**Product**
A wafer scanner and tilt arm: one cassette station for a 200 mm wafer sorter.

**Who needs it, and why**
Cleanroom operators set down an open cassette with its wafers on edge. The station stands it upright, maps the wafers, and leaves the front clear for the sorter's robot. The operator is at the rear.

**Duty and targets**
- Full cassette: 25 wafers, 2 kg
- Angles from level: 95° load, 2.5° hold, −0.5° scan and robot; 30°/s
- Map ten slots a second; find every 0.725 mm wafer and any cross-slotted one
- Recognise a missing, misplaced or upside-down cassette before scanning
- Hold position without power
- No moving edge above the sorter's deck presses a hand with over 140 N (ISO/TS 15066); the deck guards what lies below

**Size and mass**
- Parked level and empty: 370 mm along the tilt axis, 300 mm front to back
- 12 kg, for one technician to exchange

**Must fit**
- Cassette: slots at 6.35 mm, first 25.4 above its base; 203.2 high; rear ribs 152 apart, 3.4 thick, 114 behind the wafers' centre; H-bar 12.7 wide
- Sorter: M5 screws on 116 × 122 mm, at least three used; 6 mm locating pin; below, a shelf 40 mm deep with an open 12 mm guide slot, centred 20 mm behind the mounting plane
- Supply: 24 V at 3 A for motors, 5 V at 0.5 A for logic. Amplifiers and emergency stop are in the sorter; robot positions are taught

**Business**
- 120 a year
- Factory cost aim: €5,000
- We have a general machine and sheet-metal shop with assembly benches. Regular suppliers cast, mould, extrude, cut gears, plate and assemble electronics.

## Design

**What the cassette asks of the station**

I put the wafers' centre 79 mm in front of the tilt axis, and the cassette's mid-height 56 mm above it. The load's lever is then longest when level, at 79 mm, and 2 kg × 9.81 × 0.079 = 1.55 N m. With the holder I estimate 2.1 N m at most.

The stack is 24 × 6.35 = 152 mm high. With a run-up below the first slot, the scan needs a stroke of 190 mm. Ten slots a second is 63.5 mm/s.

**Beams that get out of the robot's way**

Fixed light barriers beside every slot would need no slide. They would also stand in front of the open cassette, where the robot works, and take 50 emitter and detector pairs for two beams a slot. Two moving beams cost less and leave the front clear.

The scanner could ride on the tilting holder, but then its wiring would cross the pivot and the tilt drive would carry its weight. I fix both axes to the frame. A box of 274 × 200 × 100 mm holds the scan drive. A flat dog-leg casing bolted to its face carries the pivot, 122 mm above the box.

Two blades rise from the box, 238 mm apart. The front one stands 8 mm from the wafers' edge, and 6.8 mm from the top wafer at −0.5°. The 300 mm limit leaves 62 mm for both blades, so their 58 × 40 mm boards lie flat inside them. Parked, the rear blade stands between two prongs of the platform.

**Tilting without crushing a finger**

A gearmotor on the pivot would be simplest. Its 87 mm body in front of the casing, with the platform reaching 296 mm behind the casing's face, makes 383 mm against the allowed 370. So the motor lies lengthwise in the casing and drives through a 6:1 planetary head, a 50:1 worm set and a 36:22 belt.

The ratio is 491:1, so 30°/s needs 2,455 rpm. Available torque is 0.057 × 6 × 0.85 × 50 × 0.45 × 36/22 × 0.95 = 10.2 N m. The worm's lead angle is 3.6°, and at 45% efficiency it should hold the load without a brake.

That torque is too much for a hand. At the platform's underside, 55.5 mm from the pivot, 10.2 N m gives 184 N. A slip clutch inside the pivot pulley limits it. Set to 4.5 N m and breaking away at 5, it would give 90 N, or (5 + 2.1) / 0.0555 = 128 N where the loaded holder's weight pushes the same way. That is too close for a friction clutch, and within (5 + 2.1) / 140 = 0.051 m of the pivot it would exceed 140 N. So its two disc springs are pressed by only 0.14 mm each, which takes 250 N: 2 faces × 0.3 × 250 N × 20.7 mm = 3.1 N m, set to 3. Breaking away in proportion at 3.3, the clutch gives (3.3 + 2.1) / 0.0555 = 97 N.

Holder and cassette weigh about 3.5 kg and hang 148 mm behind the middle of the pivot bearings. That is 5.1 N m, or 565 N a bearing over their 9 mm spacing. A preloaded pair of 71904 angular-contact bearings on a 20 mm shaft takes this up; bearings of this size carry kilonewtons.

A urethane sleeve on a steel pin stops the holder at −2° and 99°. It runs in a covered groove, out of a finger's reach.

**Seating the cassette**

At load, the ribs lie on eight acetal rollers on two aluminium arms. The rollers slope 5° down toward the operator, so the far arm has a finger over the cassette's top, with 3.8 mm to spare.

Upright, the H-bar drops between four 8 mm pads and presses a sprung pin by 7 mm. A misplaced cassette stands on the pads, above the pin. A reflective sensor on the scanner watches the pin's tip, so no wire crosses the pivot.

**Scanning straight and staying put**

A ball screw can run back under load, so it would need a brake. A Tr10×2 screw with a polymer nut costs less and holds by friction. The 0.15 N m motor gives 2π × 0.15 × 0.95 × 0.30 / 0.002 = 134 N at 63.5 mm/s, and the moving parts weigh about 13 N. At its 3 A peak it would press a hand with 160 + 13 = 173 N. Its amplifier in the sorter must therefore be limited to 1.9 A, which leaves 160 × 1.9 / 3 = 101 N.

Two blocks on one 15 mm rail guide the carriage. The worst load is the drive's 160 N peak on the front blade, should that limit not be set. It acts 131.5 mm to one side of the screw and 62 mm further out: 21 and 10 N m, or 660 N sideways and 310 N outward or inward on each block, over their 32 mm spacing. An 8 mm tongue leaves the box through an 11 mm slot and carries the yoke with both blades.

The beams lie 40 mm apart. A cross-slotted wafer drops 6.35 mm over roughly 200, so they meet it 1.3 mm apart in height. Slits 0.4 mm high let a 0.725 mm wafer shade them fully.

A 0.4 mm pinhole at the focus of each lens, whose focal length is 7.5 mm, passes only rays within atan(0.2/7.5) = 1.5°. The next wafer's reflection arrives at about 2.8°, and the other beam at 9.5°.

**Made for 120 a year**

A cast casing would save chips, but its pattern and tooling would be spread over few units, and its seats would still need machining. I mill casing, plates, platform and blades from 6061-T6 and anodise them black. That asks for round pocket corners and open access to each pocket.

Pockets also hold the mass down. Solid, the two blades would weigh 1.9 kg; hollowed, the whole moving group is estimated at 1.3 kg.

The box's back covers are folded 5052 sheet, the blades' covers flat 5052. Flags, clutch plates and bearing caps are laser-cut 304 stainless; shafts are turned from 303. Motors, worm set, pulleys, belts, screw, rail and bearings are bought.

**Leads and interlocks**

Each unit has its own D-sub connector and board. A flat cable, clamped at both ends, rolls with the carriage; two round leads run on through tongue and yoke into the blades.

Every sensor outside the motors says "go" by light, and only a line pulled low means go, so a loose plug stops its axis or reads as a wafer. The holder tilts only with the scanner parked. The scanner rises only over a seated cassette.

**Assembly and service**

The scanner is built on its side plate: rail, carriage, screw and drive, then the box, then yoke and blades. In the casing, connector and board go in first, then the pivot with its pulley. The gearbox follows with its belt already on, and then the clutch's springs and the holder. The limit switches are set last.

Two dowels and four M5 screws join the units. For exchange, a peg enters the sorter's guide slot before the screws go in.

**Check against the brief**

- **Load and tilt speed:** met by calculation; 3 N m at the clutch against about 2.1, at 30°/s. Starts and stops with a full cassette are to be tested for slip, and so is setting one down: on the outermost roller, 134 mm out, it takes 2 × 9.81 × 0.134 = 2.6 N m. The angles lie inside the limit trips at −1.25° and 97°.
- **Mapping:** speed met at 63.5 mm/s. Wafer and cross-slot detection are to be tested, as is the light level.
- **Cassette recognition:** to be tested with the chosen cassette. Nothing senses it at the load angle.
- **Holding without power:** to be tested, also under vibration.
- **140 N:** by calculation the holder gives up to 97 N at the platform's underside; edges within 39 mm of the pivot miss the target until they are shielded. Within 5.4 / 140 = 0.039 m the torque could still exceed it. There lie the pivot plate's sides, the roller arms and, at 22 mm, the far arm's foot: 5.4 / 0.022 = 245 N. They need a shield, not yet drawn, that keeps hands outside that radius. The one fixed part in the plate's plane, the casing's step, is √(86.5² + 43.5²) = 97 mm from the pivot, which leaves 97 − 39 = 58 mm, room for a flat hand. At its 1.9 A limit the scan drive gives 101 N, and 101 + 13 = 114 N at a sinking blade, where the weight adds to the push. A freer nut would press harder, and the turning motor and screw push on, so this is to be measured there at full speed. The limit has yet to be set in the sorter; without it, the scan drive misses the target at 173 N.
- **Size:** met; 329 mm of 370 along the tilt axis and 272 mm of 300 front to back, with screw heads.
- **Mass:** estimated at 9 to 10 kg; to be weighed.
- **Sorter fit:** met for screws and slot; the casing leaves three of the four M5 holes free, and the 11 mm peg stands 20 mm behind the face, for the 12 mm slot. The locating hole is drawn at 6 mm, without play; the pin's tolerance and place are to be asked of the buyer.
- **Supply:** to be tested. At an assumed 70% efficiency, the tilt motor draws 40 / 0.7 / 24 = 2.4 A, and the scan motor no more than its limit of 1.9 A. Above the lowest 5.5 mm of the scan, the interlock keeps the two from moving together. Lower down, 2.4 + 1.9 = 4.3 A would exceed the 3 A, so the sorter's program must run them in turn there too. The 5 V load is to be measured too.
- **Cost:** not costed; parts and assembly must be priced against the €5,000 before release. Milling without tooling, two moving beams and the brakeless screw serve it.
- **Cleanroom:** not shown. The brief names no class; once it is known, particles from clutch, belts, nut and rollers are to be counted.

Some weak spots stay open. The platform passes the dog-leg and the parked blade at 9 mm, unguarded, and relies on the clutch, hence its low setting; whether these gaps need a guard is to be settled with the buyer. The clutch's springs are pressed so little that 0.08 mm of wear on the linings would bring it down to the load's 2.1 N m; its setting is checked at service, at an interval that a wear test must fix, or the springs must become a softer stack. After a slip, the holder must home again. A fingertip could enter the 11 mm slot, which only the sorter's deck guards.

design.py (build123d, millimetres) builds the pieces and their assembly, and ends with product, the parts list, where each made piece names the folder of its shop programs. Part 1 of 4:

FILE: design.py
"""Wafer cassette station: a slot scanner and a tilt arm with its cassette holder."""
import math
from collections import namedtuple

from build123d import *


# ---------------------------------------------------------------- axes
CENTRE_Z = 145.5  # the scanner's centre plane
PIVOT_X, PIVOT_OFF = 396, 58  # the pivot above the scanner's bottom face, and off its centre plane
CASSETTE_Y = 184  # the cassette's centre plane, behind the casing's face
TILT = 8
OPERATE, HOLD, LOAD = -0.5, 2.5, 95  # working angles from level
TRIPS, BUMPS = (OPERATE - 0.75, LOAD + 2), (OPERATE - 1.5, LOAD + 4)  # where the limit switches trip and the bumpers meet
STROKE, SCAN_TRIP = 190, 0.75  # 25 slots of 6.35 and the run-up to the first; the switches trip halfway to the bumpers

# ---------------------------------------------------------------- the open cassette that it takes: SEMI E1.7, 25 wafers of 200
WAFER_D, CASSETTE_H = 200, 203.2
RIB_HALF, RIB_T, RIB_OFF = 76, 3.4, 114
H_BAR = 12.7

PITCH = {2: 0.4, 2.5: 0.45, 3: 0.5, 4: 0.7, 5: 0.8, 6: 1}
CLEAR = {2: 2.4, 2.5: 2.9, 3: 3.4, 4: 4.5, 5: 5.5}
SUNK_HEAD = 2.24  # ISO 10642: the head is this many diameters across
TIGHT, SLIP, K5 = -0.02, 0.02, 0.006  # reamed holes for a press fit and a slip fit; journals for a pressed bearing
DOWEL_SLOT, SHIM_T, END_FLOAT = 0.6, 0.2, 0.15  # the second dowel of a jig-drilled pair has a slot; shims are chosen at assembly, from 0.1 to 0.5
DATUM_PLAY, CUT_PLAY = 0.2, 0.2  # a milled groove locates by one flank, and has this room at the other; a dowel's play in a laser-cut slot
LEAD_IN, EDGE, BREAK = 0.5, 0.5, 0.3  # other edges that a hand meets are broken on the mill, or tumbled
HEAD_SEAT_D, WIRE_HOLE_D = 8, 12  # counterbore for an M4 cap screw; hole that passes a lead with its plug
B_PIVOT, B_WHEEL, B_WORM, B_SCREW, B_TAIL = (20, 37, 9), (10, 22, 6), (8, 19, 6), (6, 19, 6), (6, 15, 5)  # 71904, 6900, 698, 626, 696

# ---------------------------------------------------------------- tilt casing: X up in use, Y rearward, about the pivot; depths from its face
FOOT, CASING_W, CASING_MID = -284, 140, -88
CASING_FRONT, CASING_REAR = CASING_MID - CASING_W / 2, CASING_MID + CASING_W / 2
KNEE, KNEE_ANGLE, SHIN_ANGLE, TIP_R = -106, 33, 57.5, 34
KNEE_R, SHIN_R, CROWN_R = 12, 16, 8
LEG_T, BASE_T, BOSS_T, BOSS_R = 40, 70, 45, 33  # dog-leg, straight part and bearing boss
BASE_TOP, BASE_SLANT = -86.5, -130  # the thick part ends at X, and at X + Y, 25 short of the holder: no finger is crushed (ISO 13854)
RIM, COVER_T, COVER_GAP, COVER_R = 1.7, 4, 0.15, 2
LOWER_SEAM, UPPER_SEAM = -247.5, -119.5
WALL, POCKET_R, POCKET_START = 9, 7.5, -243
PULLEY_FLOOR, LEG_FLOOR, BASE_FLOOR, PULLEY_ROOM, IDLER_ROOM = 25, 36, 65, 30.6, 16
DRIVE_END, DRIVE_WALL = -90, 5
FOOT_WALL, FOOT_ROOM, FOOT_SKIN = 7, (40, 100), 6  # room for the connector and the motor's tail, under the label
BOLT_X, BOLT_SPAN, BOLT_SINK, BOLT_D = (-271.5, -154.5), 120, 43, 10
BOLTS = [(x, CASING_MID + side * BOLT_SPAN / 2) for x in BOLT_X for side in (-1, 1)]
CASING_DOWELS = [(x, -PIVOT_OFF) for x in (-229, -151)]  # on the scanner's centre line, so that they serve either hand of arm
SCREW_INSET, COVER_SINK, COVER_SINK_D = 5, 2.6, 5
LABEL, LABEL_X = (16, 62, 0.3), -266.5
LEG_ANGLE = 221  # from the pivot down the dog-leg: the line of the cap and of the belt
CAP_R, CAP_TAIL_R, CAP_TAIL, CAP_H, CAP_CONE = 31.5, 26, 17.5, 33, 16.5
CAP_ROOM, CAP_ROOM_H, CAP_DOME, CAP_DOME_H, CAP_SCREW_R = (23, 22.5), 12, (18, 12.5), 24, 27.3
POST_REACH, POST_W, POST_TOP, POST_CLEAR, POST_SLOT = 38, 36, 5, 29, (6.5, 14)  # carries the limit switches
LIMIT_R, LIMIT_SPREAD, FLAG_R, FLAG_HUB_R, FLAG_T = 19, 22, 22, 14.5, 1
STOP_R, STOP_ANGLE, STOP_PIN, STOP_LET_IN = 28, 180, (4, 16), 7  # the fixed stop pin
BUMPER, STOP_GROOVE = (8, 6), (9, 6)  # its hard urethane sleeve runs in a groove of the pivot plate, which the retainer shuts to fingers

# ---------------------------------------------------------------- tilt drive
WHEEL_AT, IDLER_AT, IDLER_THROW = (-126, -88), (-42, -57), 3.5  # the eccentric sets the belt's path from 454.2 to 456.4
BELT_TOP, BELT_W, BELT_T, BELT_PITCH, PULLEY_FLANGE = 7, 16, 1.5, 5, 1  # AT5, 455 long
PIVOT_TEETH, DRIVE_TEETH, IDLER_TEETH = 36, 22, 16
PULLEY_TOP, PULLEY_END = BELT_TOP - PULLEY_FLANGE, BELT_TOP + BELT_W + PULLEY_FLANGE
PIVOT_SEAT, PIVOT_LIP_D, RETAINER_T, RETAINER_SCREW_R = BOSS_T - 2 * B_PIVOT[2], 33, 3, 23.5
FLANGE_D, FLANGE_TOP, FLANGE_END, FLANGE_SCREW_R, SHOULDER_D = 44, 48.5, 54, 16.5, 25
FLANGE_SEAT_D = FLANGE_D + 0.04
SPACER_W, NECK_D, SHAFT_NOSE, THREAD_L = 2.5, 18, 1.7, (7.5, 9)  # the shaft steps down behind the locknut; both threads run out
LOCKNUT, CLUTCH_NUT = (B_PIVOT[0], 1, 32, 6), (NECK_D, 1.5, 30, 6)  # thread, pitch, across, thick: KM4 for the bearings, DIN 70852 for the clutch
SHAFT_SLOT, PLATE_TONGUE, LOCK_WASHER = (4, 7), 3.8, (25, 1)  # width and floor of the slot that keys both clutch plates and the lock washer
CLUTCH_D, CLUTCH_PLATE_T, LINING, WEB_T, NUT_PLAY = 48, 2, (34, 1), 3.5, 0.5  # the pivot pulley is gripped between two linings inside its rim
DISC, DISC_FITTED = (18.3, 35.5, 0.9, 2.05), 1.91  # DIN 2093 C 35.5: bore, across, thick, free height; two in series press with 250 N
BACK_PLATE_Z = SPACER_W - PIVOT_SEAT
LOCKNUT_Z = BACK_PLATE_Z + CLUTCH_PLATE_T
NECK_Z = LOCKNUT_Z + LOCKNUT[3]
WEB_TOP = NECK_Z + NUT_PLAY + WEB_T
DISC_Z = WEB_TOP + LINING[1] + CLUTCH_PLATE_T
WASHER_Z = DISC_Z + 2 * DISC_FITTED
FLAG_DOWEL, FLAG_DOWEL_R, FLAG_DOWEL_ANGLES = (2, 6), 5.5, (90, 240)  # the flag sits on the shaft's end, clear of both nuts
WHEEL_KEY, KEY_L = (3, 1.8), 14  # DIN 6885: width, depth in the shaft
KEY_AT = BELT_TOP + BELT_W / 2
MODULE, WHEEL_TEETH, WORM_PD, WORM_HALF, BACKLASH = 1, 50, 16, 10, 0.08
LEAD_ANGLE = math.degrees(math.asin(MODULE / WORM_PD))
WORM_LEAD = round(math.pi * MODULE / math.cos(math.radians(LEAD_ANGLE)), 3)
WHEEL_PD = MODULE * WHEEL_TEETH / math.cos(math.radians(LEAD_ANGLE))
WORM_OFF, WORM_DEEP, WHEEL_W, WHEEL_OD = -33.05, 49, 10, 53
WHEEL_HUB_D, WHEEL_HUB_TOP, COLLAR_D, WHEEL_PIN_AT = 22, 36, 13.5, 40
HOUSING_TOP, HOUSING_R, HOUSING_NOSE, NOSE_W, CHAMBER_R, CHAMBER_FLOOR = 33, 31, -46, 30, 27, 56
HOUSING_SCREWS = [(x, y) for x in (-25, 25) for y in (-18.5, 18.5)]
HOUSING_DOWELS = [(0, -19), (0, 19)]
LID_T, LID_SPIGOT, LID_END, LID_SINK, WHEEL_RELIEF_D, WHEEL_PIN = 8, 2, -24, 4.5, 17, (3, 20)
WORM_SEAT, WORM_STUB, WORM_NECK_D, STUB_D, FLAT, FLAT_L = -22, -33, 11.5, 6, 0.5, 8
WORM_END = HOUSING_R + SHIM_T  # the outer bearing stands proud; shims under its cap take up the end float
COUPLING, COUPLING_AT, COUPLING_SCREWS = (16, 18), -34, (-39, -29)
GEARMOTOR, GEARMOTOR_FLANGE, GEARMOTOR_PILOT, GEARMOTOR_SCREWS = (26, 87), 4, 17, (23, 25)
BEARING_CAP, BEARING_CAP_BORE, BEARING_CAP_SCREWS = (32, 20, 2), 14, 25
STUD_D, STUD_BASE_D, STUD_SHOULDER_D, STUD_TIP, IDLER_NOSE = 8, 16, 11, 4.4, 0.5
STUD_SLOT, STUD_CLIP = (1.6, 1.1), (6, 0.75)  # screwdriver slot; groove for DIN 6799 6

# ---------------------------------------------------------------- holder: X from the cassette's centre plane, Y rearward from the pivot, Z up from the platform
DECK_DROP, DECK_T = 45.5, 10
PLATE_Y, PLATE_T, PLATE_R, PLATE_FRONT = 49, 12, 36.5, -60
DECK_NEAR, DECK_HALF, GAP_HALF = PLATE_Y - CASSETTE_Y, 92, 46
DECK_FAR, FAR_CORNER = 112, (10, 20)  # the far edge lies beyond the cassette's wall, and its rear corner is cut off
NOTCH_HALF, NOTCH_FLOOR = 66, -104  # between the toes
PRONG_TIP, PRONG_LAND, GAP_FLOOR, LUG_R, PRONG_HOLE_Y = 66.5, 0.3, 10, 9, 53
TOE_TIP, TOE_ROOT, TOE_W, TOE_T, TOE_R = -155, -132, 21, 3, 12
WINDOWS = [((-105, -23), (36, 64)), ((0, -29.5), (132, 49)), ((93, -23), (20, 64))]  # centres and sizes
PLATE_SCREWS, PLATE_DOWELS = (27, -12, -50), (8, -31)
RECEIVER, RECEIVER_Y, RECEIVER_SCREW, RECEIVER_DOWEL = (16, 12, 138), 42, -3, 4.5
FINGER_AT, FINGER, FINGER_BEVEL = 215, (6, 14), 3  # the cassette drops in between the finger and the nest, with 3.8 to spare
CRANK, CRANK_R = (30, 48), 6.5  # the heights between which the far arm steps over to its foot
ROLLER_Z, ROLLER_OFF, ROLLER_SLOT, SLOT_BEVEL = ((23, 56, 89, 122), (60, 100, 140, 180)), -1, (10, 23), 1  # near arm, far arm
ROLLER_D, ROLLER_SEAT_D, ROLLER_L, ROLLER_SEAT_L, ROLLER_RIM, AXLE_D, ROLLER_BORE = 17, 12, 9.4, 3.4, 1, 3, 3.1
WAFER_Y = RECEIVER_Y + ROLLER_OFF - ROLLER_SEAT_D / 2 - RIB_OFF  # the wafers' centre and the H-bar, with the ribs in the rollers' seats
PAD, PAD_R, PAD_BEVEL, PAD_PLAY = (22, 14, 8), 3, 2.5, 0.3  # the nest: a pad in each inner corner of the cassette's H, higher than the pin
PIN_AT, PIN_TRAVEL, PIN_HEAD, PIN_NECK_D, PIN_STEM_D, PIN_TIP, PIN_TIP_D = (-14, WAFER_Y), 7, (8, 13), 5.5, 4, -36.5, 3
PIN_OVERTRAVEL = 1  # the pin can sink below the platform, so that the cassette stands on the platform and not on the pin
BUSH_THREAD, BUSH_D, BUSH_TOP, BUSH_FLOOR, BUSH_END = 14, 18, -1, -24, -27
BUSH_RELIEF, BUSH_GUIDE_D, PIN_CLIP = (12.4, 2), 4.1, (3.2, 0.7)  # groove for DIN 6799 3.2
SPRING_D, SPRING_WIRE, SPRING_FREE, SPRING_COILS = 7.5, 0.45, 23, 8  # 0.6 to 1.5 N, so that an empty cassette seats

# ---------------------------------------------------------------- scanner: X from its face, Y rearward from its centre plane, Z up in use
BOX_H, BOX_W, END_T = 274, 200, 6.5
BOX_D, SIDE_T, WALL_T, SHEET_T = 98.5, 10, 8, 1.5
INNER_H = BOX_H - 2 * END_T
ARM_HOLES = [(side * (PIVOT_OFF + y), PIVOT_X + x) for x, y in BOLTS for side in (-1, 1)]  # for a left-hand or a right-hand arm
MOUNT_HOLES = [(y, z) for y in (-58, 58) for z in (78, 200)]
LOCATING_HOLE, LOCATING_D = (0, 65.5), 6
SIDE_POCKETS = [(-83, -13, 17, 71), (50, 83, 17, 71), *[(*ys, *zs) for ys in ((-83, -13), (13, 83)) for zs in ((85, 117), (132, 193), (207, 230))]]
SIDE_SKIN, WALL_SKIN, WALL_RIM = 3.5, 2, (8, 10)
END_SCREWS = [(SIDE_T / 2, y) for y in (-80, -30, 30, 80)] + [(x, side * (BOX_W - WALL_T) / 2) for x in (30, 80) for side in (-1, 1)]
END_DOWELS = [(SIDE_T / 2, y) for y in (-55, 55)]
PANEL_END_Y, PANEL_WALL_Z = 20, (-95, 0, 95)  # cover screws
SLOT_HALF, LIP_H, LIP_GAP = 5.5, 10, 1.5  # the carriage's slot lies under the sorter's deck
PEG_D, PEG_L, PEG_R, PEG_X, PEG_THREAD, PEG_RELIEF = 11, 25, 3, 20, 5, 1.3
RAIL, RAIL_SEAT, RAIL_Z, RAIL_PITCH, RAIL_HOLES = (15, 10, 255), 9, 9.5, 40, 7  # 15 mm miniature rail
BLOCK, BLOCK_TOP, BLOCK_SCREWS, BLOCK_THREAD, CARRIAGE_Z = (32, 12, 32), 25, 25, 4, 10
BLOCK_Z = [CARRIAGE_Z + BLOCK[2] * (k + 0.5) for k in range(2)]
CARRIAGE_W, SADDLE_T, LUG_Z, LUG_END, TONGUE_X, TONGUE_T, CARRIAGE_R = 40, 8.5, (44, 54), 72, 67, 8, 6.5
SADDLE_LIP, SADDLE_PLAY = 6, 0.3  # set screws in the front lip push both blocks against the rear lip, their datum
RISER_W = 18  # the tongue reaches its full height on the lug, in a riser that passes between the saddle's screws
CARRIAGE_TOP = CARRIAGE_Z + 2 * BLOCK[2]
SCREW_X, SCREW_D, SCREW_LEAD, SCREW_START, MOTOR_Y = 52, 10, 2, 7, -60  # Tr10x2
NUT_D, NUT_L, NUT_FLANGE, NUT_FLATS, NUT_SCREWS = 16, 22, (32, 4), 24, 24
NUT_FLOAT, SHOULDER, SHOULDER_HEAD, SHOULDER_THREAD = 0.3, (4, 4.1), (7, 3), 7  # the nut floats on two shoulder screws, and finds the screw's line
PILOT_FLOOR, BRIDGE_Z, MOTOR_Z, BRACKET_TOP, BRACKET_W, BRACKET_LEG, BRACKET_END = 23.5, 24, 30, 38, 30, 13, 35
MOTOR_W, MOTOR_SCREWS, MOTOR_PILOT, MOTOR_SHAFT, MOTOR_FLANGE, MOTOR_L = 57, 47.14, 38.1, (6.35, 20.6), 5, 55  # NEMA 23
BRACKET_START = MOTOR_Y - 29
LEG_Y = (BRACKET_START + BRACKET_LEG / 2, BRACKET_END - BRACKET_LEG / 2)
SCAN_TEETH, SCAN_PITCH, SCAN_BELT_W, SCAN_BELT_T, SCAN_PULLEY_Z = 20, 3, 9, 1.2, 12  # 3M, 180 long
SCAN_PULLEY_W = SCAN_BELT_W + 2 * PULLEY_FLANGE
SCREW_SEAT, TAIL_Z, TAIL_RELIEF_D = BRACKET_TOP - 2 * B_SCREW[2], BOX_H - END_T - 0.5, 11  # the tail bearing floats
BELT_WASHER, THIN_NUT_H = (6.4, 25, 1.25), 3.2  # the washer is the screw pulley's lower flange, and goes on after the belt
VANE_Z, VANE_L, VANE_SCREWS, VANE_REACH, SCAN_LIMIT_Y = 42, 16, 9, 31, 28
PARK_Y, PARK_ZONE = 26, 5.5  # the park sensor sees the vane over this much of the stroke
WIRE_Z, WIRE_W, SOCKET_X, SOCKET_BODY, SOCKET_SCREWS = 59, 6.5, 78, (14, 10, 6), [(10, -2.5), (10, 2.5)]
CLAMP, CLAMP_WAY, CLAMP_SCREWS, GRIP_PAD = (6, 18, 3.5), (8.2, 2), 13, (6, 8, 1.5)  # a clamp at each end of the flat cable's loop; each pad is squeezed by 0.3
CLAMP_Z, TAB_Z, RIB_Z, RIB_W = 39, 35, 160, 10  # one on a tab under the carriage's tongue, one on a rib of the wall
LEAD_COVER_X, LEAD_COVER_W, LEAD_COVER_T, LEAD_COVER_SCREWS = 83.5, 17, 1, (86.5, 11.6)  # flush in the tongue; the yoke holds its far end
ARM_X = CASSETTE_Y - BASE_T
YOKE_T, YOKE_H, YOKE_LET_IN, TONGUE_LET_IN, YOKE_SKIN, YOKE_BLOCK = 22, 38, 1, 3, 3.5, 14
TONGUE_PLAY = 0.1  # in the yoke's seat; the yoke is pushed against one flank before its screws are tightened
TONGUE_END, TONGUE_SCREWS, YOKE_SINK = ARM_X - YOKE_T / 2 + TONGUE_LET_IN, (WIRE_Z - 9, WIRE_Z + 9), 8
ARM_W, ARM_REAR, ARM_TOP, ARM_R, ARM_BEVEL = 74, 109, 351, 6, 1.5
WAFER_GAP = 8  # between the wafers' edge and the front arm
ARM_FRONT = PIVOT_OFF + WAFER_Y - WAFER_D / 2 - WAFER_GAP
Blade = namedtuple("Blade", "foot thickness ledge seat yoke bosses")  # ledge: under its cover; seat: under its board; yoke: the middle of the yoke's end; bosses: for the cover's screws
REAR_BLADE = Blade(4, 16, 14.5, 11.7, WIRE_Z, [(0, z) for z in (23, 115, 207, 299)])
FRONT_WIRE_Z = 78
FRONT_BLADE = Blade(54, 13.5, 13.5, 11, FRONT_WIRE_Z, [(-20, FRONT_WIRE_Z), (20, FRONT_WIRE_Z), (0, 190), (0, 299)])
BLADES, YOKE_ENDS = (REAR_BLADE, FRONT_BLADE), (ARM_REAR + YOKE_LET_IN, ARM_FRONT - YOKE_LET_IN)
YOKE_R, YOKE_CLIPS = 20, [(28, WIRE_Z), (82, WIRE_Z), (-30, WIRE_Z + 3), (-100, FRONT_WIRE_Z - 3)]
ARM_WALL, ARM_RIM, ARM_SKIN, ARM_PAD, ARM_SCREWS, ARM_BOSS_D = 4, 2, 2.5, 7, (12, 24), 8
BEAM_Z, BEAM_HALF, APERTURE_D = 343, 20, 2
MASK, MASK_R, MASK_PLAY, SLIT = (52, 6, 0.3), 2.5, 0.15, (3, 0.4)  # a wafer of 0.725 shades the whole slit
# Each end of each beam has a lens with a pinhole at its focus, and sends or takes only rays within 1.5 degrees of the beam.
# What the next wafer mirrors lies 2.8 degrees off, and the other beam's diode 9.5.
LENS, LENS_FOCUS = (5, 1.8, 5.7), 6.5  # across, thick, radius; f 7.5, with its focus this far behind the flat face
BARREL_D, BARREL_ROOM_D, BARREL_FLOOR, PINHOLE, GLUE_GAP, TIP_Z = 7, 4, 1.1, (0.4, 0.4), 0.02, 336  # the barrels stand in the blade's solid tip
BARREL_L = LENS[1] + LENS_FOCUS + PINHOLE[1] / 2
SENSOR_POST, PRESENCE_WIRE = (12, 16, 32), (74, 26)
TIP_COVER = 1.5  # the pressed pin's tip reaches this far past the sensor's spot; a free one stays 5.5 above it, and 3.5 on the bumper

# ---------------------------------------------------------------- electrics
BOARD_T, STANDOFF_H, CLIP_WAY = 1.6, 8, 3.75
STANDOFF, JACK_SCREW = (STANDOFF_H, 5.2, 4.5), (5, 3.5, 6)  # height, depth of thread, length of stud
TILT_BOARD, TILT_BOARD_HOLES, TILT_BOARD_AT = (70, 50), (62, 42), (-201, -71)
SCAN_BOARD, SCAN_BOARD_HOLES, SCAN_BOARD_AT = (54, 84), (46, 75.5), (61, 162.25)
BEAM_BOARD, BEAM_BOARD_HOLES, BEAM_BOARD_Z, BEAM_BOARD_T = (58, 40), [(-20, -4), (20, -4)], 326, 1
SWITCH_SLOT, SWITCH_SCREWS = 6, [(12.5, -3), (12.5, 3)]  # slot's middle above the mounting face; screws from the beam
SWITCH_EAR, EYE_EAR, EYE_H, EYE_RANGE, EYE_SCREWS = 3, 2.5, 3.5, 2, [(13.5, -3), (13.5, 3)]
SENSOR_SET = 1  # each sensor's ears are slotted by this much each way along its flag's path: 3 degrees on the tilt limits
DSUB_A, DSUB_B, DSUB_R = (33.3, 28.8, 12), (47, 42.5, 12), 3.2  # IEC 60807, 15-way and 25-way: screw spacing, and the panel's cut-out
# the middle of each keyed socket on its board
TILT_SOCKETS = {"host": (-27, 2), "power": (-17, -18), "motor": (-1, -18), "encoder": (17, -18), "load limit": (28, -6), "level limit": (28, 6)}
SCAN_SOCKETS = {"host": (0, -33), "power": (18, -21), "motor": (-18, -21), "feedback": (0, -12), "low limit": (-21, -4), "high limit": (-12, 35), "presence": (2, 35),
                "park": (-21, 8), "beams": (21, 12)}
BEAM_SOCKET, SOCKET_H = (-11, -13), 7
TILT_PLUG_DEEP, SCAN_PLUG_AT = 36, (55, 66)


# ================================================================ helpers
def polar(r, angle, about=(0, 0)):
    return about[0] + r * math.cos(math.radians(angle)), about[1] + r * math.sin(math.radians(angle))


def facing(point, way, x=None):
    """A place on a face whose outward normal is `way`."""
    return Plane(origin=point, x_dir=x, z_dir=way).location


def deep(depth):
    return Plane.XY.offset(-depth)


def above(points, z):
    return [Pos(x, y, z) for x, y in points]


def below(points, z):
    return [facing((x, y, z), (0, 0, -1), (1, 0, 0)) for x, y in points]


def grid(size, about=(0, 0)):
    return [(about[0] + i * size[0] / 2, about[1] + j * size[1] / 2) for i in (-1, 1) for j in (-1, 1)]


def rounded_polygon(points):
    """A face through (x, y) or (x, y, corner radius)."""
    corners, runs = [Vector(*p[:2]) for p in points], []
    for k, p in enumerate(points):
        here, r = corners[k], p[2] if len(p) > 2 else 0
        a, b = (corners[k - 1] - here).normalized(), (corners[(k + 1) % len(points)] - here).normalized()
        half = math.acos(a.dot(b)) / 2
        runs.append((here + a * r / math.tan(half), here + (a + b).normalized() * r * (1 / math.sin(half) - 1), here + b * r / math.tan(half)) if r else (here,))
    arcs = [Edge.make_three_point_arc(*run) for run in runs if len(run) > 1]
    lines = [Edge.make_line(a[-1], b[0]) for a, b in zip(runs, runs[1:] + runs[:1]) if (a[-1] - b[0]).length > 1e-6]
    face = Face(Wire(arcs + lines))
    return face if face.normal_at().Z > 0 else -face


def wrapped(wheels):
    """The face inside a line wrapped anticlockwise round (x, y, r)."""
    pairs, edges = list(zip(wheels, wheels[1:] + wheels[:1])), []
    normals = [math.degrees(math.atan2(b[1] - a[1], b[0] - a[0]) - math.asin((b[2] - a[2]) / math.dist(a[:2], b[:2]))) - 90 for a, b in pairs]
    for k, (a, b) in enumerate(pairs):
        turn = (normals[k] - normals[k - 1]) % 360
        edges.append(Edge.make_three_point_arc(*(polar(a[2], normals[k - 1] + turn * t, a) for t in (0, 0.5, 1))))
        edges.append(Edge.make_line(polar(a[2], normals[k], a), polar(b[2], normals[k], b)))
    return Face(Wire(edges))


def sharp_corners(sketch):
    """The corners of a pocket that a cutter leaves round."""
    face, found = sketch.face(), []
    for vertex in face.vertices():
        here = Vector(vertex)
        ways = [e.tangent_at(t) * way for e in face.edges() for t, way in ((0, 1), (1, -1)) if (e.position_at(t) - here).length < 1e-5]
        if (ways[0] + ways[1]).length > 0.02 and face.is_inside(here + (ways[0] + ways[1]).normalized() * 0.2):
            found.append(vertex)
    return found


def turned(profile):
    """A solid of revolution about Z from (diameter, z)."""
    points = [Vector(d / 2, 0, z) for d, z in profile]
    return Solid.revolve(Face(Wire.make_polygon([p for k, p in enumerate(points) if (p - points[k - 1]).length > 1e-6])), 360, Axis.Z)


class Outline(BaseSketchObject):
    def __init__(self, points, mode=Mode.ADD):
        super().__init__(rounded_polygon(points), mode=mode)


class Egg(BaseSketchObject):
    """The cap's plan: a circle about the pivot, wrapped with a smaller one down the dog-leg."""

    def __init__(self, r, tail_r, mode=Mode.ADD):
        super().__init__(wrapped([(0, 0, r), (*polar(CAP_TAIL, LEG_ANGLE), tail_r)]), mode=mode)


class Turned(BasePartObject):
    def __init__(self, profile, mode=Mode.ADD):
        super().__init__(turned(profile), mode=mode)


class Bore(Turned):
    """A hole with a flat floor, and a lead-in if something is fitted into it."""

    def __init__(self, d, depth, lead=0):
        super().__init__([(0, 0), (d + 2 * lead, 0), (d, -lead), (d, -depth), (0, -depth)], Mode.SUBTRACT)


class Blind(Turned):
    """A reamed dowel hole that ends in the drill's point."""

    def __init__(self, d, depth):
        super().__init__([(0, 0), (d + 0.6, 0), (d, -0.3), (d, -depth), (d - 0.2, -depth), (d - 0.2, -depth - 0.6), (0, -depth - 0.6 - 0.3 * (d - 0.2))], Mode.SUBTRACT)


class Tapped(Turned):
    """A blind thread, drilled three pitches deeper."""

    def __init__(self, d, depth):
        core, end = d - PITCH[d], depth + 3 * PITCH[d]
        super().__init__([(0, 0), (d, 0), (d, -depth), (core, -depth), (core, -end), (0, -end - 0.3 * core)], Mode.SUBTRACT)


class Sunk(Turned):
    """A clearance hole for a countersunk screw."""

    def __init__(self, d, depth):
        head = SUNK_HEAD * d
        super().__init__([(0, 0), (head, 0), (CLEAR[d], (CLEAR[d] - head) / 2), (CLEAR[d], -depth), (0, -depth)], Mode.SUBTRACT)


def casing_edge(inset=0, start=FOOT, least=1):
    """The dog-leg's corners, `inset` inside its outline; it starts at X = start, and no outer corner is tighter than `least`."""
    front, rear, top = CASING_FRONT + inset, CASING_REAR - inset, TIP_R - inset
    shin, knee = math.radians(SHIN_ANGLE), math.radians(KNEE_ANGLE)
    on_shin = lambda y: (top + y * math.cos(shin)) / math.sin(shin)
    knee_x = KNEE + inset * math.tan(knee / 2)
    return [(start, front, least), (on_shin(front), front, max(SHIN_R - inset, least)), (on_shin(top), top, top),
            (knee_x + (top - rear) / math.tan(knee), top, max(CROWN_R - inset, least)), (knee_x, rear, KNEE_R + inset), (start, rear, least)]


def drive_edge(inset=0):
    """All that lies below the step on the casing's back."""
    slant = BASE_SLANT - inset * math.sqrt(2)
    end = DRIVE_END if inset else BASE_TOP
    return [(FOOT - 10, CASING_FRONT - 10), (end, CASING_FRONT - 10), (end, slant - end), (slant, 0), (FOOT - 10, 0)]


def pitch_r(teeth, pitch):
    return teeth * pitch / math.pi / 2


# ================================================================ frames and hole patterns
CASING = Pos(PIVOT_X, 0, CENTRE_Z + PIVOT_OFF) * Plane.XZ.location
GEARBOX = CASING * Pos(*WHEEL_AT)
WORM_AXIS = facing((0, WORM_OFF, -WORM_DEEP), (1, 0, 0), (0, 0, 1))  # in the gearbox: Z along the worm, X toward the casing's face
WORM = GEARBOX * WORM_AXIS
HOLDER = CASING * Rot(0, 0, TILT)
DECK = HOLDER * facing((-DECK_DROP, 0, -CASSETTE_Y), (1, 0, 0), (0, 0, -1))
SCANNER = Pos(0, BASE_T, CENTRE_Z) * Plane.YZ.location
HALVES = [Pos(0, 0, BOX_H / 2), Pos(0, 0, BOX_H / 2) * Rot(180, 0, 0)]  # rear and front wall, rear and front cover
ARMS = [SCANNER * facing((ARM_X, y, 0), (0, side, 0), (-side, 0, 0)) for y, side in ((ARM_REAR, 1), (ARM_FRONT, -1))]  # rear, front
RECEIVERS = [Pos(side * RIB_HALF, RECEIVER_Y) for side in (-1, 1)]
STOP_FOOT = (RECEIVER[0], -(RECEIVER[1] + FINGER[1]) / 2)  # from the far arm's bar: outboard, and in front
FEET = [(-RIB_HALF, RECEIVER_Y), (RIB_HALF + STOP_FOOT[0], RECEIVER_Y + STOP_FOOT[1])]
FOOT_SCREWS, FOOT_DOWELS = ([(x + off, y) for x, y in FEET] for off in (RECEIVER_SCREW, RECEIVER_DOWEL))
PADS = grid((2 * (RIB_HALF - PAD_PLAY) - RIB_T - PAD[0], H_BAR + 2 * PAD_PLAY + PAD[1]), (0, WAFER_Y))

SHIN_FOOT = polar(TIP_R - SCREW_INSET, SHIN_ANGLE - 90)
COVER_ROWS = (CASING_FRONT + SCREW_INSET, CASING_REAR - SCREW_INSET)
LOWER_SCREWS = [(x, y) for x in (-230, -130) for y in COVER_ROWS]
UPPER_SCREWS = [*[(-108.5, y) for y in COVER_ROWS], *[polar(-run, SHIN_ANGLE, SHIN_FOOT) for run in (109.5, 26.5)],
                polar(83.5, KNEE_ANGLE, polar(SCREW_INSET, KNEE_ANGLE - 90, (KNEE, CASING_REAR)))]
CAP_SCREWS = [polar(CAP_SCREW_R, LEG_ANGLE + turn) for turn in (90, 180, 270)]
RETAINER_SCREWS = [polar(RETAINER_SCREW_R, 45 + 90 * k) for k in range(4)]
FLANGE_SCREWS, FLANGE_DOWEL = [polar(FLANGE_SCREW_R, 45 + 90 * k) for k in range(4)], (FLANGE_SCREW_R, 0)
STOP_AT, STOP_PLAY = polar(STOP_R, STOP_ANGLE), math.degrees((STOP_GROOVE[0] - BUMPER[0]) / 2 / STOP_R)
FLAG_DOWELS = [polar(FLAG_DOWEL_R, angle) for angle in FLAG_DOWEL_ANGLES]
SIDE_DOWELS = [facing((0, PIVOT_OFF + y, PIVOT_X + x), (-1, 0, 0)) for x, y in CASING_DOWELS]
TILT_LIMITS = [Rot(0, 0, LEG_ANGLE + side * LIMIT_SPREAD) * Pos(LIMIT_R, 0, -POST_TOP) for side in (-1, 1)]  # load end, level end
IDLER_SCREW = polar(IDLER_THROW, LEG_ANGLE, IDLER_AT)
TILT_PLUG = facing((FOOT, CASING_MID, -TILT_PLUG_DEEP), (-1, 0, 0), (0, 1, 0))
SCAN_PLUG = facing((*SCAN_PLUG_AT, 0), (0, 0, -1), (1, 0, 0))
TILT_STANDOFFS = above(grid(TILT_BOARD_HOLES, TILT_BOARD_AT), -BASE_FLOOR)
SCAN_BOARD_FACE = facing((SIDE_T, *SCAN_BOARD_AT), (1, 0, 0), (0, 1, 0))
SCAN_STANDOFFS = [SCAN_BOARD_FACE * Pos(x, y) for x, y in grid(SCAN_BOARD_HOLES)]
SCAN_LIMITS = [facing((SIDE_T, SCAN_LIMIT_Y, z), (1, 0, 0), (0, 1, 0)) for z in (VANE_Z - VANE_L / 2 - SCAN_TRIP, VANE_Z + VANE_L / 2 + STROKE + SCAN_TRIP)]
RAIL_SCREWS = [RAIL_Z + RAIL[2] / 2 + RAIL_PITCH * (k - RAIL_HOLES // 2) for k in range(RAIL_HOLES)]
SADDLE_SCREWS = [facing((BLOCK_TOP + SADDLE_T, side * BLOCK_SCREWS / 2, z), (1, 0, 0)) for z in BLOCK_Z for side in (-1, 1)]
PUSH_SCREWS = [facing((BLOCK_TOP - SADDLE_LIP / 2, -CARRIAGE_W / 2, z), (0, -1, 0)) for z in BLOCK_Z]
VANE_HOLES = [facing((BLOCK_TOP + SADDLE_T / 2, CARRIAGE_W / 2, VANE_Z + side * VANE_SCREWS / 2), (0, 1, 0)) for side in (-1, 1)]
NUT_HOLES = [(SCREW_X, side * NUT_SCREWS / 2) for side in (-1, 1)]
SOCKET = facing((SOCKET_X, TONGUE_T / 2, WIRE_Z), (0, 1, 0), (0, 0, 1))
CLAMPS = [facing((SOCKET_X, TONGUE_T / 2, CLAMP_Z), (0, 1, 0), (0, 0, 1)), facing((SOCKET_X, BOX_W / 2 - WALL_T, RIB_Z), (0, -1, 0), (0, 0, 1))]  # moving end, fixed end
CLAMP_HOLES = [(0, side * CLAMP_SCREWS / 2) for side in (-1, 1)]
LEAD_COVER = facing((LEAD_COVER_X, TONGUE_T / 2 - LEAD_COVER_T, WIRE_Z), (0, 1, 0), (1, 0, 0))
LEAD_COVER_HOLES = [(LEAD_COVER_SCREWS[0] - LEAD_COVER_X, side * LEAD_COVER_SCREWS[1] / 2) for side in (-1, 1)]
BRACKET_SCREWS = [(SCREW_X + side * 8, y) for y in LEG_Y for side in (-1, 1)]
BRACKET_DOWELS = [(SCREW_X, y) for y in LEG_Y]
MOTOR_HOLES = grid((MOTOR_SCREWS, MOTOR_SCREWS), (SCREW_X, MOTOR_Y))
CAP_HOLES = [(side * BEARING_CAP_SCREWS / 2, 0) for side in (-1, 1)]
SCREW_CAP = Pos(SCREW_X, 0, BRACKET_TOP) * Rot(0, 0, 90)
PARK = facing((SIDE_T, PARK_Y, VANE_Z - VANE_L / 2 + PARK_ZONE), (1, 0, 0), (0, 0, 1))
POST_FACE = ARM_X + PIN_AT[0] - PIN_TIP_D / 2 - EYE_RANGE - EYE_H
SPOT = (Rot(0, 0, OPERATE) * Pos(PIN_TIP - PIN_TRAVEL + TIP_COVER - DECK_DROP, WAFER_Y)).position
PRESENCE = facing((POST_FACE, round(PIVOT_OFF + SPOT.Y, 1), round(PIVOT_X + SPOT.X, 1)), (1, 0, 0), (0, 0, -1))
POST_AT = (POST_FACE - SENSOR_POST[0] / 2, PIVOT_OFF + WAFER_Y)
POST_SCREWS = [(POST_AT[0], POST_AT[1] + side * 4) for side in (-1, 1)]
PANEL_HOLES = [(PANEL_END_Y, side * (BOX_H - END_T) / 2) for side in (-1, 1)] + [((BOX_W - WALL_T) / 2, z) for z in PANEL_WALL_Z]
BEAM_BOARD_SCREWS = [(x, BEAM_BOARD_Z + y) for x, y in BEAM_BOARD_HOLES]
BEAM_BOARDS = [arm * Pos(0, BEAM_BOARD_Z, blade.seat + BEAM_BOARD_T) * Rot(0, 180, 0) for arm, blade in zip(ARMS, BLADES)]  # emitter, detector
BEAMS = [(side * BEAM_HALF, BEAM_Z) for side in (-1, 1)]
DECK_PLATE_X = DECK_NEAR + PLATE_T / 2
LIMIT_CLIP = CASING * Rot(0, 0, LEG_ANGLE) * Pos(72, -8, -LEG_FLOOR)
MOTOR_CLIP = SCANNER * Pos(74, 10, END_T) * Rot(0, 0, 90)
LEAD_CLIPS = [SCANNER * facing((ARM_X + YOKE_T / 2 - YOKE_SKIN, y, z), (-1, 0, 0), (0, 1, 0)) for y, z in YOKE_CLIPS]


def holes_on(places, holes, z=0):
    return [place * Pos(x, y, z) for place in places for x, y in holes]


def jack_screws(place, spacing, z=0):
    return [place * Pos(side * spacing / 2, 0, z) for side in (-1, 1)]


def in_gearbox(points):
    return [(WHEEL_AT[0] + x, WHEEL_AT[1] + y) for x, y in points]


# ================================================================ tilt casing
def make_casing_body():
    with BuildPart() as body:
        with BuildSketch():
            Outline(casing_edge())
        extrude(amount=-LEG_T)
        chamfer(body.faces().sort_by(Axis.Z)[-1].edges(), EDGE)
        with BuildSketch(deep(LEG_T)):
            Outline(casing_edge())
            Outline(drive_edge(), mode=Mode.INTERSECT)
        extrude(amount=LEG_T - BASE_T)
        with BuildSketch(deep(LEG_T)):
            Circle(BOSS_R)
        extrude(amount=LEG_T - BOSS_T)
        # recess for both covers; its two corners at the foot are round
        with BuildSketch():
            Outline(casing_edge(RIM, LOWER_SEAM, COVER_R))
        extrude(amount=-COVER_T, mode=Mode.SUBTRACT)
        # belt room, with the post of the limit switches left standing between the belt's runs
        with BuildSketch() as room:
            Outline(casing_edge(WALL, POCKET_START, POCKET_R))
            with Locations(*BOLTS[2:]):
                Circle(WALL, mode=Mode.SUBTRACT)
            fillet(sharp_corners(room.sketch_local), POCKET_R)
        with BuildSketch() as post:
            with Locations(Rot(0, 0, LEG_ANGLE) * Pos(POST_REACH / 2, 0)):
                Rectangle(POST_REACH, POST_W)
            Circle(POST_CLEAR, mode=Mode.SUBTRACT)
            fillet(post.vertices(), 1)
        with BuildSketch():
            add(room.sketch)
            add(wrapped([(0, 0, PULLEY_ROOM), (*IDLER_AT, IDLER_ROOM)]))
        extrude(amount=-PULLEY_FLOOR, mode=Mode.SUBTRACT)
        with BuildSketch(deep(POST_TOP)):
            add(post.sketch)
        extrude(amount=POST_TOP - PULLEY_FLOOR)
        with BuildSketch():
            with Locations(Rot(0, 0, LEG_ANGLE) * Pos(POST_REACH - 6, 0)):
                Rectangle(20, POST_SLOT[0])
        extrude(amount=-POST_SLOT[1], mode=Mode.SUBTRACT)
        with BuildSketch() as leg:
            add(room.sketch)
            with Locations(Rot(0, 0, LEG_ANGLE)):
                Rectangle(2 * POST_REACH, 200, mode=Mode.SUBTRACT)
            fillet(sharp_corners(leg.sketch_local), POCKET_R)
        extrude(amount=-LEG_FLOOR, mode=Mode.SUBTRACT)
        # room for motor, worm housing and board
        with BuildSketch() as drive:
            Outline([(POCKET_START, CASING_FRONT + WALL), (DRIVE_END, CASING_FRONT + WALL), drive_edge(DRIVE_WALL)[2],
                     (drive_edge(DRIVE_WALL)[3][0] - CASING_REAR + WALL, CASING_REAR - WALL), (POCKET_START, CASING_REAR - WALL)])
            with Locations(*BOLTS[2:]):
                Circle(WALL, mode=Mode.SUBTRACT)
            fillet(sharp_corners(drive.sketch_local), POCKET_R)
        extrude(amount=-BASE_FLOOR, mode=Mode.SUBTRACT)
        # connector room, closed by the scanner's side plate
        with BuildSketch(deep(BASE_T)):
            with Locations((FOOT + FOOT_WALL + FOOT_ROOM[0] / 2, CASING_MID)):
                RectangleRounded(*FOOT_ROOM, POCKET_R)
        extrude(amount=BASE_T - FOOT_SKIN, mode=Mode.SUBTRACT)
        with BuildSketch(Plane(TILT_PLUG)):
            RectangleRounded(*DSUB_A[1:], DSUB_R)
        extrude(amount=-FOOT_WALL, mode=Mode.SUBTRACT)
        with Locations(*jack_screws(TILT_PLUG, DSUB_A[0])):
            Bore(3, FOOT_WALL)
        # pivot bearing seat
        with Locations(*below([(0, 0)], -BOSS_T)):
            Bore(B_PIVOT[1], BOSS_T - PIVOT_SEAT + SHIM_T, LEAD_IN)
            Bore(PIVOT_LIP_D, BOSS_T - PULLEY_FLOOR)
        with Locations(*BOLTS):
            Bore(BOLT_D, BOLT_SINK)
            Bore(CLEAR[5], BASE_T)
        with Locations(*above(LOWER_SCREWS + UPPER_SCREWS, -COVER_T)):
            Tapped(2.5, 5.5)
        with Locations(*holes_on(TILT_LIMITS, SWITCH_SCREWS)):
            Tapped(2, 4)
        with Locations(*below(RETAINER_SCREWS, -BOSS_T)):
            Tapped(3, 8)
        with Locations(*below([STOP_AT], -BOSS_T)):
            Blind(STOP_PIN[0] + TIGHT, STOP_LET_IN)
        with Locations(*below(CASING_DOWELS, -BASE_T)):
            Bore(4 + SLIP, BASE_T - BASE_FLOOR, 0.3)
        with Locations(*below([IDLER_SCREW], -LEG_T)):
            Bore(CLEAR[4], LEG_T - LEG_FLOOR)
        with Locations(*below(in_gearbox(HOUSING_SCREWS), -BASE_T)):
            Bore(4, BASE_T - BASE_FLOOR)
        with Locations(*below(in_gearbox(HOUSING_DOWELS), -BASE_T)):
            Bore(3 + SLIP, BASE_T - BASE_FLOOR)
        with Locations(*TILT_STANDOFFS):
            Bore(3, BASE_T - BASE_FLOOR)
    return body.part


def make_lower_cover():
    with BuildPart() as cover:
        with BuildSketch():
            with Locations(((LOWER_SEAM + UPPER_SEAM) / 2, CASING_MID)):
                RectangleRounded(UPPER_SEAM - LOWER_SEAM - 2 * COVER_GAP, CASING_W - 2 * (RIM + COVER_GAP), COVER_R)
        extrude(amount=-COVER_T)
        with Locations(*BOLTS[2:]):
            Bore(BOLT_D, COVER_T)
        with Locations(*LOWER_SCREWS):
            Bore(COVER_SINK_D, COVER_SINK)
            Bore(CLEAR[2.5], COVER_T)
    return cover.part


def make_upper_cover():
    with BuildPart() as cover:
        with BuildSketch():
            Outline(casing_edge(RIM + COVER_GAP, UPPER_SEAM + COVER_GAP))
            Egg(*CAP_ROOM, mode=Mode.SUBTRACT)
        extrude(amount=-COVER_T)
        with Locations(*UPPER_SCREWS):
            Bore(COVER_SINK_D, COVER_SINK)
            Bore(CLEAR[2.5], COVER_T)
        with Locations(*below(CAP_SCREWS, -COVER_T)):
            Sunk(3, COVER_T)
    return cover.part


def make_cap():
    with BuildPart() as cap:
        with BuildSketch():
            Egg(CAP_R, CAP_TAIL_R)
        extrude(amount=CAP_H)
        chamfer(cap.faces().sort_by(Axis.Z)[-1].edges(), CAP_CONE)
        # room for flag and limit switches
        for room, height in ((CAP_ROOM, CAP_ROOM_H), (CAP_DOME, CAP_DOME_H)):
            with BuildSketch():
                Egg(*room)
            extrude(amount=height, mode=Mode.SUBTRACT)
        with Locations(*below(CAP_SCREWS, 0)):
            Tapped(3, 7)
    return cap.part

def make_label():
    with BuildPart() as label:
        with BuildSketch():
            RectangleRounded(*LABEL[:2], 1.5)
        extrude(amount=LABEL[2])
    return label.part


# ================================================================ tilt drive
def make_worm_housing():
    with BuildPart() as housing:
        with BuildSketch(deep(HOUSING_TOP)):
            low, high = WORM_OFF - NOSE_W / 2, WORM_OFF + NOSE_W / 2
            Outline([(HOUSING_NOSE, low, 1), (HOUSING_R, low, 1), (HOUSING_R, HOUSING_R, 12), (-HOUSING_R, HOUSING_R, 12), (-HOUSING_R, high, 7), (HOUSING_NOSE, high)])
        extrude(amount=HOUSING_TOP - BASE_FLOOR)
        with Locations((0, 0, -HOUSING_TOP)):
            Bore(2 * CHAMBER_R, CHAMBER_FLOOR - HOUSING_TOP, LEAD_IN)
        with Locations((0, 0, -CHAMBER_FLOOR)):
            Bore(B_WHEEL[1], B_WHEEL[2], LEAD_IN)
            Bore(WHEEL_RELIEF_D, B_WHEEL[2] + 1)
        with Locations(WORM_AXIS * Pos(0, 0, HOUSING_R)):
            Bore(B_WORM[1], HOUSING_R - WORM_SEAT, LEAD_IN)
        with Locations(WORM_AXIS * below([(0, 0)], HOUSING_NOSE)[0]):
            Bore(GEARMOTOR_PILOT, WORM_SEAT - HOUSING_NOSE, LEAD_IN)
        with Locations(*above([(x, WORM_OFF) for x in COUPLING_SCREWS], -HOUSING_TOP)):
            Bore(CLEAR[4], WORM_DEEP - HOUSING_TOP)  # key holes for the coupling
        with Locations(*[WORM_AXIS * p for p in below(grid(GEARMOTOR_SCREWS[::-1]), HOUSING_NOSE)]):
            Tapped(3, 7)
        with Locations(*[WORM_AXIS * p for p in above(CAP_HOLES, HOUSING_R)]):
            Tapped(3, 7)
        with Locations(*below(HOUSING_SCREWS, -BASE_FLOOR)):
            Bore(CLEAR[4], BASE_FLOOR - HOUSING_TOP)
        with Locations(*below(HOUSING_DOWELS, -BASE_FLOOR)):
            Blind(3 + TIGHT, 5)
    return housing.part


def make_housing_lid():
    with BuildPart() as lid:
        with BuildSketch(deep(HOUSING_TOP)):
            Outline([(-HOUSING_R, LID_END, 2), (-18, LID_END, 7), (-12, -HOUSING_R, 7), (12, -HOUSING_R, 7), (18, LID_END, 7), (HOUSING_R, LID_END, 2),
                     (HOUSING_R, HOUSING_R, 12), (-HOUSING_R, HOUSING_R, 12)])
        extrude(amount=LID_T)
        with BuildSketch(deep(HOUSING_TOP)):
            Circle(CHAMBER_R - 0.02)
        extrude(amount=-LID_SPIGOT)
        with Locations(*below([(0, 0)], -HOUSING_TOP - LID_SPIGOT)):
            Bore(B_WHEEL[1], B_WHEEL[2] + LID_SPIGOT + END_FLOAT, LEAD_IN)
            Bore(WHEEL_RELIEF_D, LID_T + LID_SPIGOT)
        with Locations(*above(HOUSING_SCREWS, LID_T - HOUSING_TOP)):
            Bore(HEAD_SEAT_D, LID_SINK)
            Bore(CLEAR[4], LID_T)
    return lid.part


def make_bearing_cap():
    with BuildPart() as cap:
        with BuildSketch():
            RectangleRounded(*BEARING_CAP[:2], 5)
            Circle(BEARING_CAP_BORE / 2, mode=Mode.SUBTRACT)
            with Locations(*CAP_HOLES):
                Circle(CLEAR[3] / 2, mode=Mode.SUBTRACT)
        extrude(amount=BEARING_CAP[2])
    return cap.part


WORM_OD, WORM_ROOT_D = WORM_PD + 2 * MODULE, WORM_PD - 2.5 * MODULE
WORM_GAP_TIP = WORM_LEAD / 2 - 2.5 * MODULE * math.tan(math.radians(20))  # width of the thread's groove at its root
WORM_PROFILE = [(STUB_D - 1, WORM_STUB), (STUB_D, WORM_STUB + 0.5), (STUB_D, WORM_SEAT - 1), (B_WORM[0] - 1, WORM_SEAT - 1), (B_WORM[0], WORM_SEAT - 0.5),
                (B_WORM[0], WORM_SEAT + B_WORM[2]), (WORM_NECK_D, WORM_SEAT + B_WORM[2]), (WORM_NECK_D, -WORM_HALF), (WORM_OD, -WORM_HALF),
                (WORM_OD, WORM_HALF), (WORM_NECK_D, WORM_HALF), (WORM_NECK_D, WORM_END - B_WORM[2]), (B_WORM[0] + K5, WORM_END - B_WORM[2]),
                (B_WORM[0] + K5, WORM_END - 0.5), (B_WORM[0] - 1, WORM_END)]


def make_worm_shaft():
    """From the gear maker, with its wheel: case-hardened, and ground on flanks and journals."""
    with BuildPart() as worm:
        Turned([(0, WORM_STUB), *WORM_PROFILE, (0, WORM_END)])
        flank = (WORM_OD + 0.4 - WORM_ROOT_D) / 2 * math.tan(math.radians(20))
        section = [(WORM_ROOT_D / 2, 0, side * WORM_GAP_TIP / 2) for side in (-1, 1)] + [(WORM_OD / 2 + 0.2, 0, side * (WORM_GAP_TIP / 2 + flank)) for side in (1, -1)]
        groove = Solid.sweep(Face(Wire.make_polygon(section)), Wire([Edge.make_helix(WORM_LEAD, WORM_LEAD, WORM_PD / 2)]), is_frenet=True)
        for turn in range(-4, 4):
            add(Pos(0, 0, turn * WORM_LEAD) * groove, mode=Mode.SUBTRACT)
        with Locations((STUB_D / 2 - FLAT, 0, WORM_STUB)):
            Box(2, STUB_D, FLAT_L, align=(Align.MIN, Align.CENTER, Align.MIN), mode=Mode.SUBTRACT)
    return worm.part


def wheel_teeth(z):
    """The teeth at z from the wheel's middle plane: involutes that are shifted outward as the throat wraps round the worm."""
    r, lean = WHEEL_PD / 2, math.atan(math.tan(math.radians(20)) / math.cos(math.radians(LEAD_ANGLE)))
    throat = lambda d: d / 2 - math.sqrt(d * d / 4 - z * z)
    involute = lambda a: math.tan(a) - a
    thickness = math.pi * r / WHEEL_TEETH - BACKLASH + 1.7 * throat(WORM_PD) * math.tan(lean)
    half = lambda at: math.degrees(thickness / 2 / r + involute(lean) - involute(math.acos(r * math.cos(lean) / at)))
    root, tip = r - 1.25 * MODULE + throat(WORM_OD + 0.5 * MODULE), min(r + MODULE + throat(WORM_PD), WHEEL_OD / 2)
    radii, edges = (root, (root + tip) / 2, tip), []
    for k in range(WHEEL_TEETH):
        mid = 360 / WHEEL_TEETH * k
        rising, falling = [polar(at, mid - half(at)) for at in radii], [polar(at, mid + half(at)) for at in radii[::-1]]
        edges += [Edge.make_three_point_arc(*rising), Edge.make_line(rising[-1], falling[0]), Edge.make_three_point_arc(*falling),
                  Edge.make_line(falling[-1], polar(root, mid + 360 / WHEEL_TEETH - half(root)))]
    return Face(Wire(edges))


WHEEL_TWIST = math.degrees(WHEEL_W * math.tan(math.radians(LEAD_ANGLE)) / (WHEEL_PD / 2))
WHEEL_HUB = [(WHEEL_HUB_D, WHEEL_W / 2), (WHEEL_HUB_D, WORM_DEEP - WHEEL_HUB_TOP), (COLLAR_D, WORM_DEEP - WHEEL_HUB_TOP), (COLLAR_D, WORM_DEEP - HOUSING_TOP)]
WHEEL_PHASE = 90 / WHEEL_TEETH  # a quarter of a pitch brings a tooth into the worm's groove


def make_worm_wheel():
    """Throated by a hob of the worm's own size, so that the two touch along lines."""
    with BuildPart() as wheel:
        loft([Pos(0, 0, share * WHEEL_W) * Rot(0, 0, share * WHEEL_TWIST) * wheel_teeth(share * WHEEL_W) for share in (-0.5, 0, 0.5)])
        Turned([(0, WHEEL_HUB[0][1]), *WHEEL_HUB, (0, WHEEL_HUB[-1][1])])
        with Locations(*below([(0, 0)], -WHEEL_W / 2)):
            Bore(B_WHEEL[0] + SLIP, 30, LEAD_IN)
        with Locations(facing((WHEEL_HUB_D / 2, 0, WORM_DEEP - WHEEL_PIN_AT), (1, 0, 0))):
            Bore(WHEEL_PIN[0], WHEEL_HUB_D)
    return wheel.part


WHEEL_SHAFT_END = CHAMBER_FLOOR + B_WHEEL[2]
WHEEL_SHAFT_PROFILE = [(B_WHEEL[0] - 1, -WHEEL_SHAFT_END), (B_WHEEL[0], 0.5 - WHEEL_SHAFT_END), (B_WHEEL[0], -CHAMBER_FLOOR), (COLLAR_D, -CHAMBER_FLOOR),
                       (COLLAR_D, -WORM_DEEP - WHEEL_W / 2), (B_WHEEL[0], -WORM_DEEP - WHEEL_W / 2), (B_WHEEL[0], -PULLEY_TOP - 0.5), (B_WHEEL[0] - 1, -PULLEY_TOP)]


def key_seat(d, key):
    """The floor of a keyway on +X, in the middle of the belt."""
    return facing((d / 2 - key[1], 0, -KEY_AT), (1, 0, 0), (0, 0, 1))


def make_wheel_shaft():
    with BuildPart() as shaft:
        Turned([(0, -WHEEL_SHAFT_END), *WHEEL_SHAFT_PROFILE, (0, -PULLEY_TOP)])
        with BuildSketch(Plane(key_seat(B_WHEEL[0], WHEEL_KEY))):
            SlotOverall(KEY_L, WHEEL_KEY[0] + TIGHT)
        extrude(amount=5, mode=Mode.SUBTRACT)
        with Locations(facing((B_WHEEL[0] / 2, 0, -WHEEL_PIN_AT), (1, 0, 0))):
            Bore(WHEEL_PIN[0], B_WHEEL[0])
    return shaft.part


PIVOT_SHAFT_PROFILE = [(FLANGE_D - 1, -FLANGE_END), (FLANGE_D, 0.5 - FLANGE_END), (FLANGE_D, -FLANGE_TOP), (SHOULDER_D, -FLANGE_TOP), (SHOULDER_D, -BOSS_T),
                       (B_PIVOT[0], -BOSS_T), (B_PIVOT[0], NECK_Z - 0.7), (B_PIVOT[0] - 1.4, NECK_Z), (NECK_D, NECK_Z), (NECK_D, SHAFT_NOSE - 1), (NECK_D - 2, SHAFT_NOSE)]
SLOT_END = BACK_PLATE_Z - 0.2  # the centre of the slot's round end


def make_pivot_shaft():
    with BuildPart() as shaft:
        Turned([(0, -FLANGE_END), *PIVOT_SHAFT_PROFILE, (0, SHAFT_NOSE)])
        with BuildSketch(Plane(facing((SHAFT_SLOT[1], 0, SHAFT_NOSE), (1, 0, 0), (0, 0, 1)))):
            SlotCenterToCenter(2 * (SHAFT_NOSE - SLOT_END), SHAFT_SLOT[0])
        extrude(amount=5, mode=Mode.SUBTRACT)
        with Locations((0, 0, SHAFT_NOSE)):
            Tapped(4, 8)
        with Locations(*above(FLAG_DOWELS, SHAFT_NOSE)):
            Blind(FLAG_DOWEL[0] + TIGHT, FLAG_DOWEL[1] - 2 * FLAG_T)
        with Locations(*below(FLANGE_SCREWS, -FLANGE_END)):
            Bore(4, FLANGE_END - FLANGE_TOP)
        with Locations(*below([FLANGE_DOWEL], -FLANGE_END)):
            Bore(4 + TIGHT, FLANGE_END - FLANGE_TOP)
    return shaft.part


def tongued_ring(shaft_d, d, thickness):
    """Its tongue lies in the pivot shaft's slot."""
    with BuildPart() as ring:
        with BuildSketch():
            Circle(d / 2)
            Circle(shaft_d / 2 + 0.1, mode=Mode.SUBTRACT)
            with Locations((SHAFT_SLOT[1] + 0.2, 0)):
                Rectangle(SHAFT_SLOT[0], PLATE_TONGUE, align=(Align.MIN, Align.CENTER))
        extrude(amount=thickness)
    return ring.part


def make_clutch_plate():
    """Clamped solid with the bearings' inner rings, so that the clutch has no backlash."""
    return tongued_ring(B_PIVOT[0], CLUTCH_D, CLUTCH_PLATE_T)


def make_pressure_plate():
    return tongued_ring(NECK_D, CLUTCH_D, CLUTCH_PLATE_T)


def make_ring(bore, d, width):
    with BuildPart() as ring:
        Turned([(bore, 0), (d, 0), (d, width), (bore, width)])
    return ring.part


SPACER = (B_PIVOT[0] + 0.1, SHOULDER_D, SPACER_W)


def make_pivot_spacer():
    return make_ring(*SPACER)


def make_pivot_retainer():
    with BuildPart() as ring:
        Turned([(PIVOT_LIP_D, 0), (2 * BOSS_R, 0), (2 * BOSS_R, RETAINER_T), (PIVOT_LIP_D, RETAINER_T)])
        with Locations(*above(RETAINER_SCREWS, RETAINER_T)):
            Sunk(3, RETAINER_T)
        with Locations(*above([STOP_AT], RETAINER_T)):
            Bore(STOP_PIN[0] + SLIP, RETAINER_T)
    return ring.part


IDLER_TOP, IDLER_END = BELT_TOP - IDLER_NOSE, BELT_TOP + BELT_W + IDLER_NOSE
STUD_PROFILE = [(STUD_BASE_D, -LEG_FLOOR), (STUD_BASE_D, -PULLEY_FLOOR), (STUD_SHOULDER_D, -PULLEY_FLOOR), (STUD_SHOULDER_D, -IDLER_END), (STUD_D, -IDLER_END),
                (STUD_D, -IDLER_TOP), (STUD_CLIP[0], -IDLER_TOP), (STUD_CLIP[0], STUD_CLIP[1] - IDLER_TOP), (STUD_D, STUD_CLIP[1] - IDLER_TOP),
                (STUD_D, -STUD_TIP - 0.3), (STUD_D - 0.6, -STUD_TIP)]


def make_idler_stud():
    with BuildPart() as stud:
        Turned([(0, -LEG_FLOOR), *STUD_PROFILE, (0, -STUD_TIP)])
        with Locations((0, 0, -STUD_TIP)):
            Box(STUD_BASE_D, STUD_SLOT[0], 2 * STUD_SLOT[1], mode=Mode.SUBTRACT)
        with Locations(*below([(IDLER_THROW, 0)], -LEG_FLOOR)):
            Tapped(4, 7)
    return stud.part
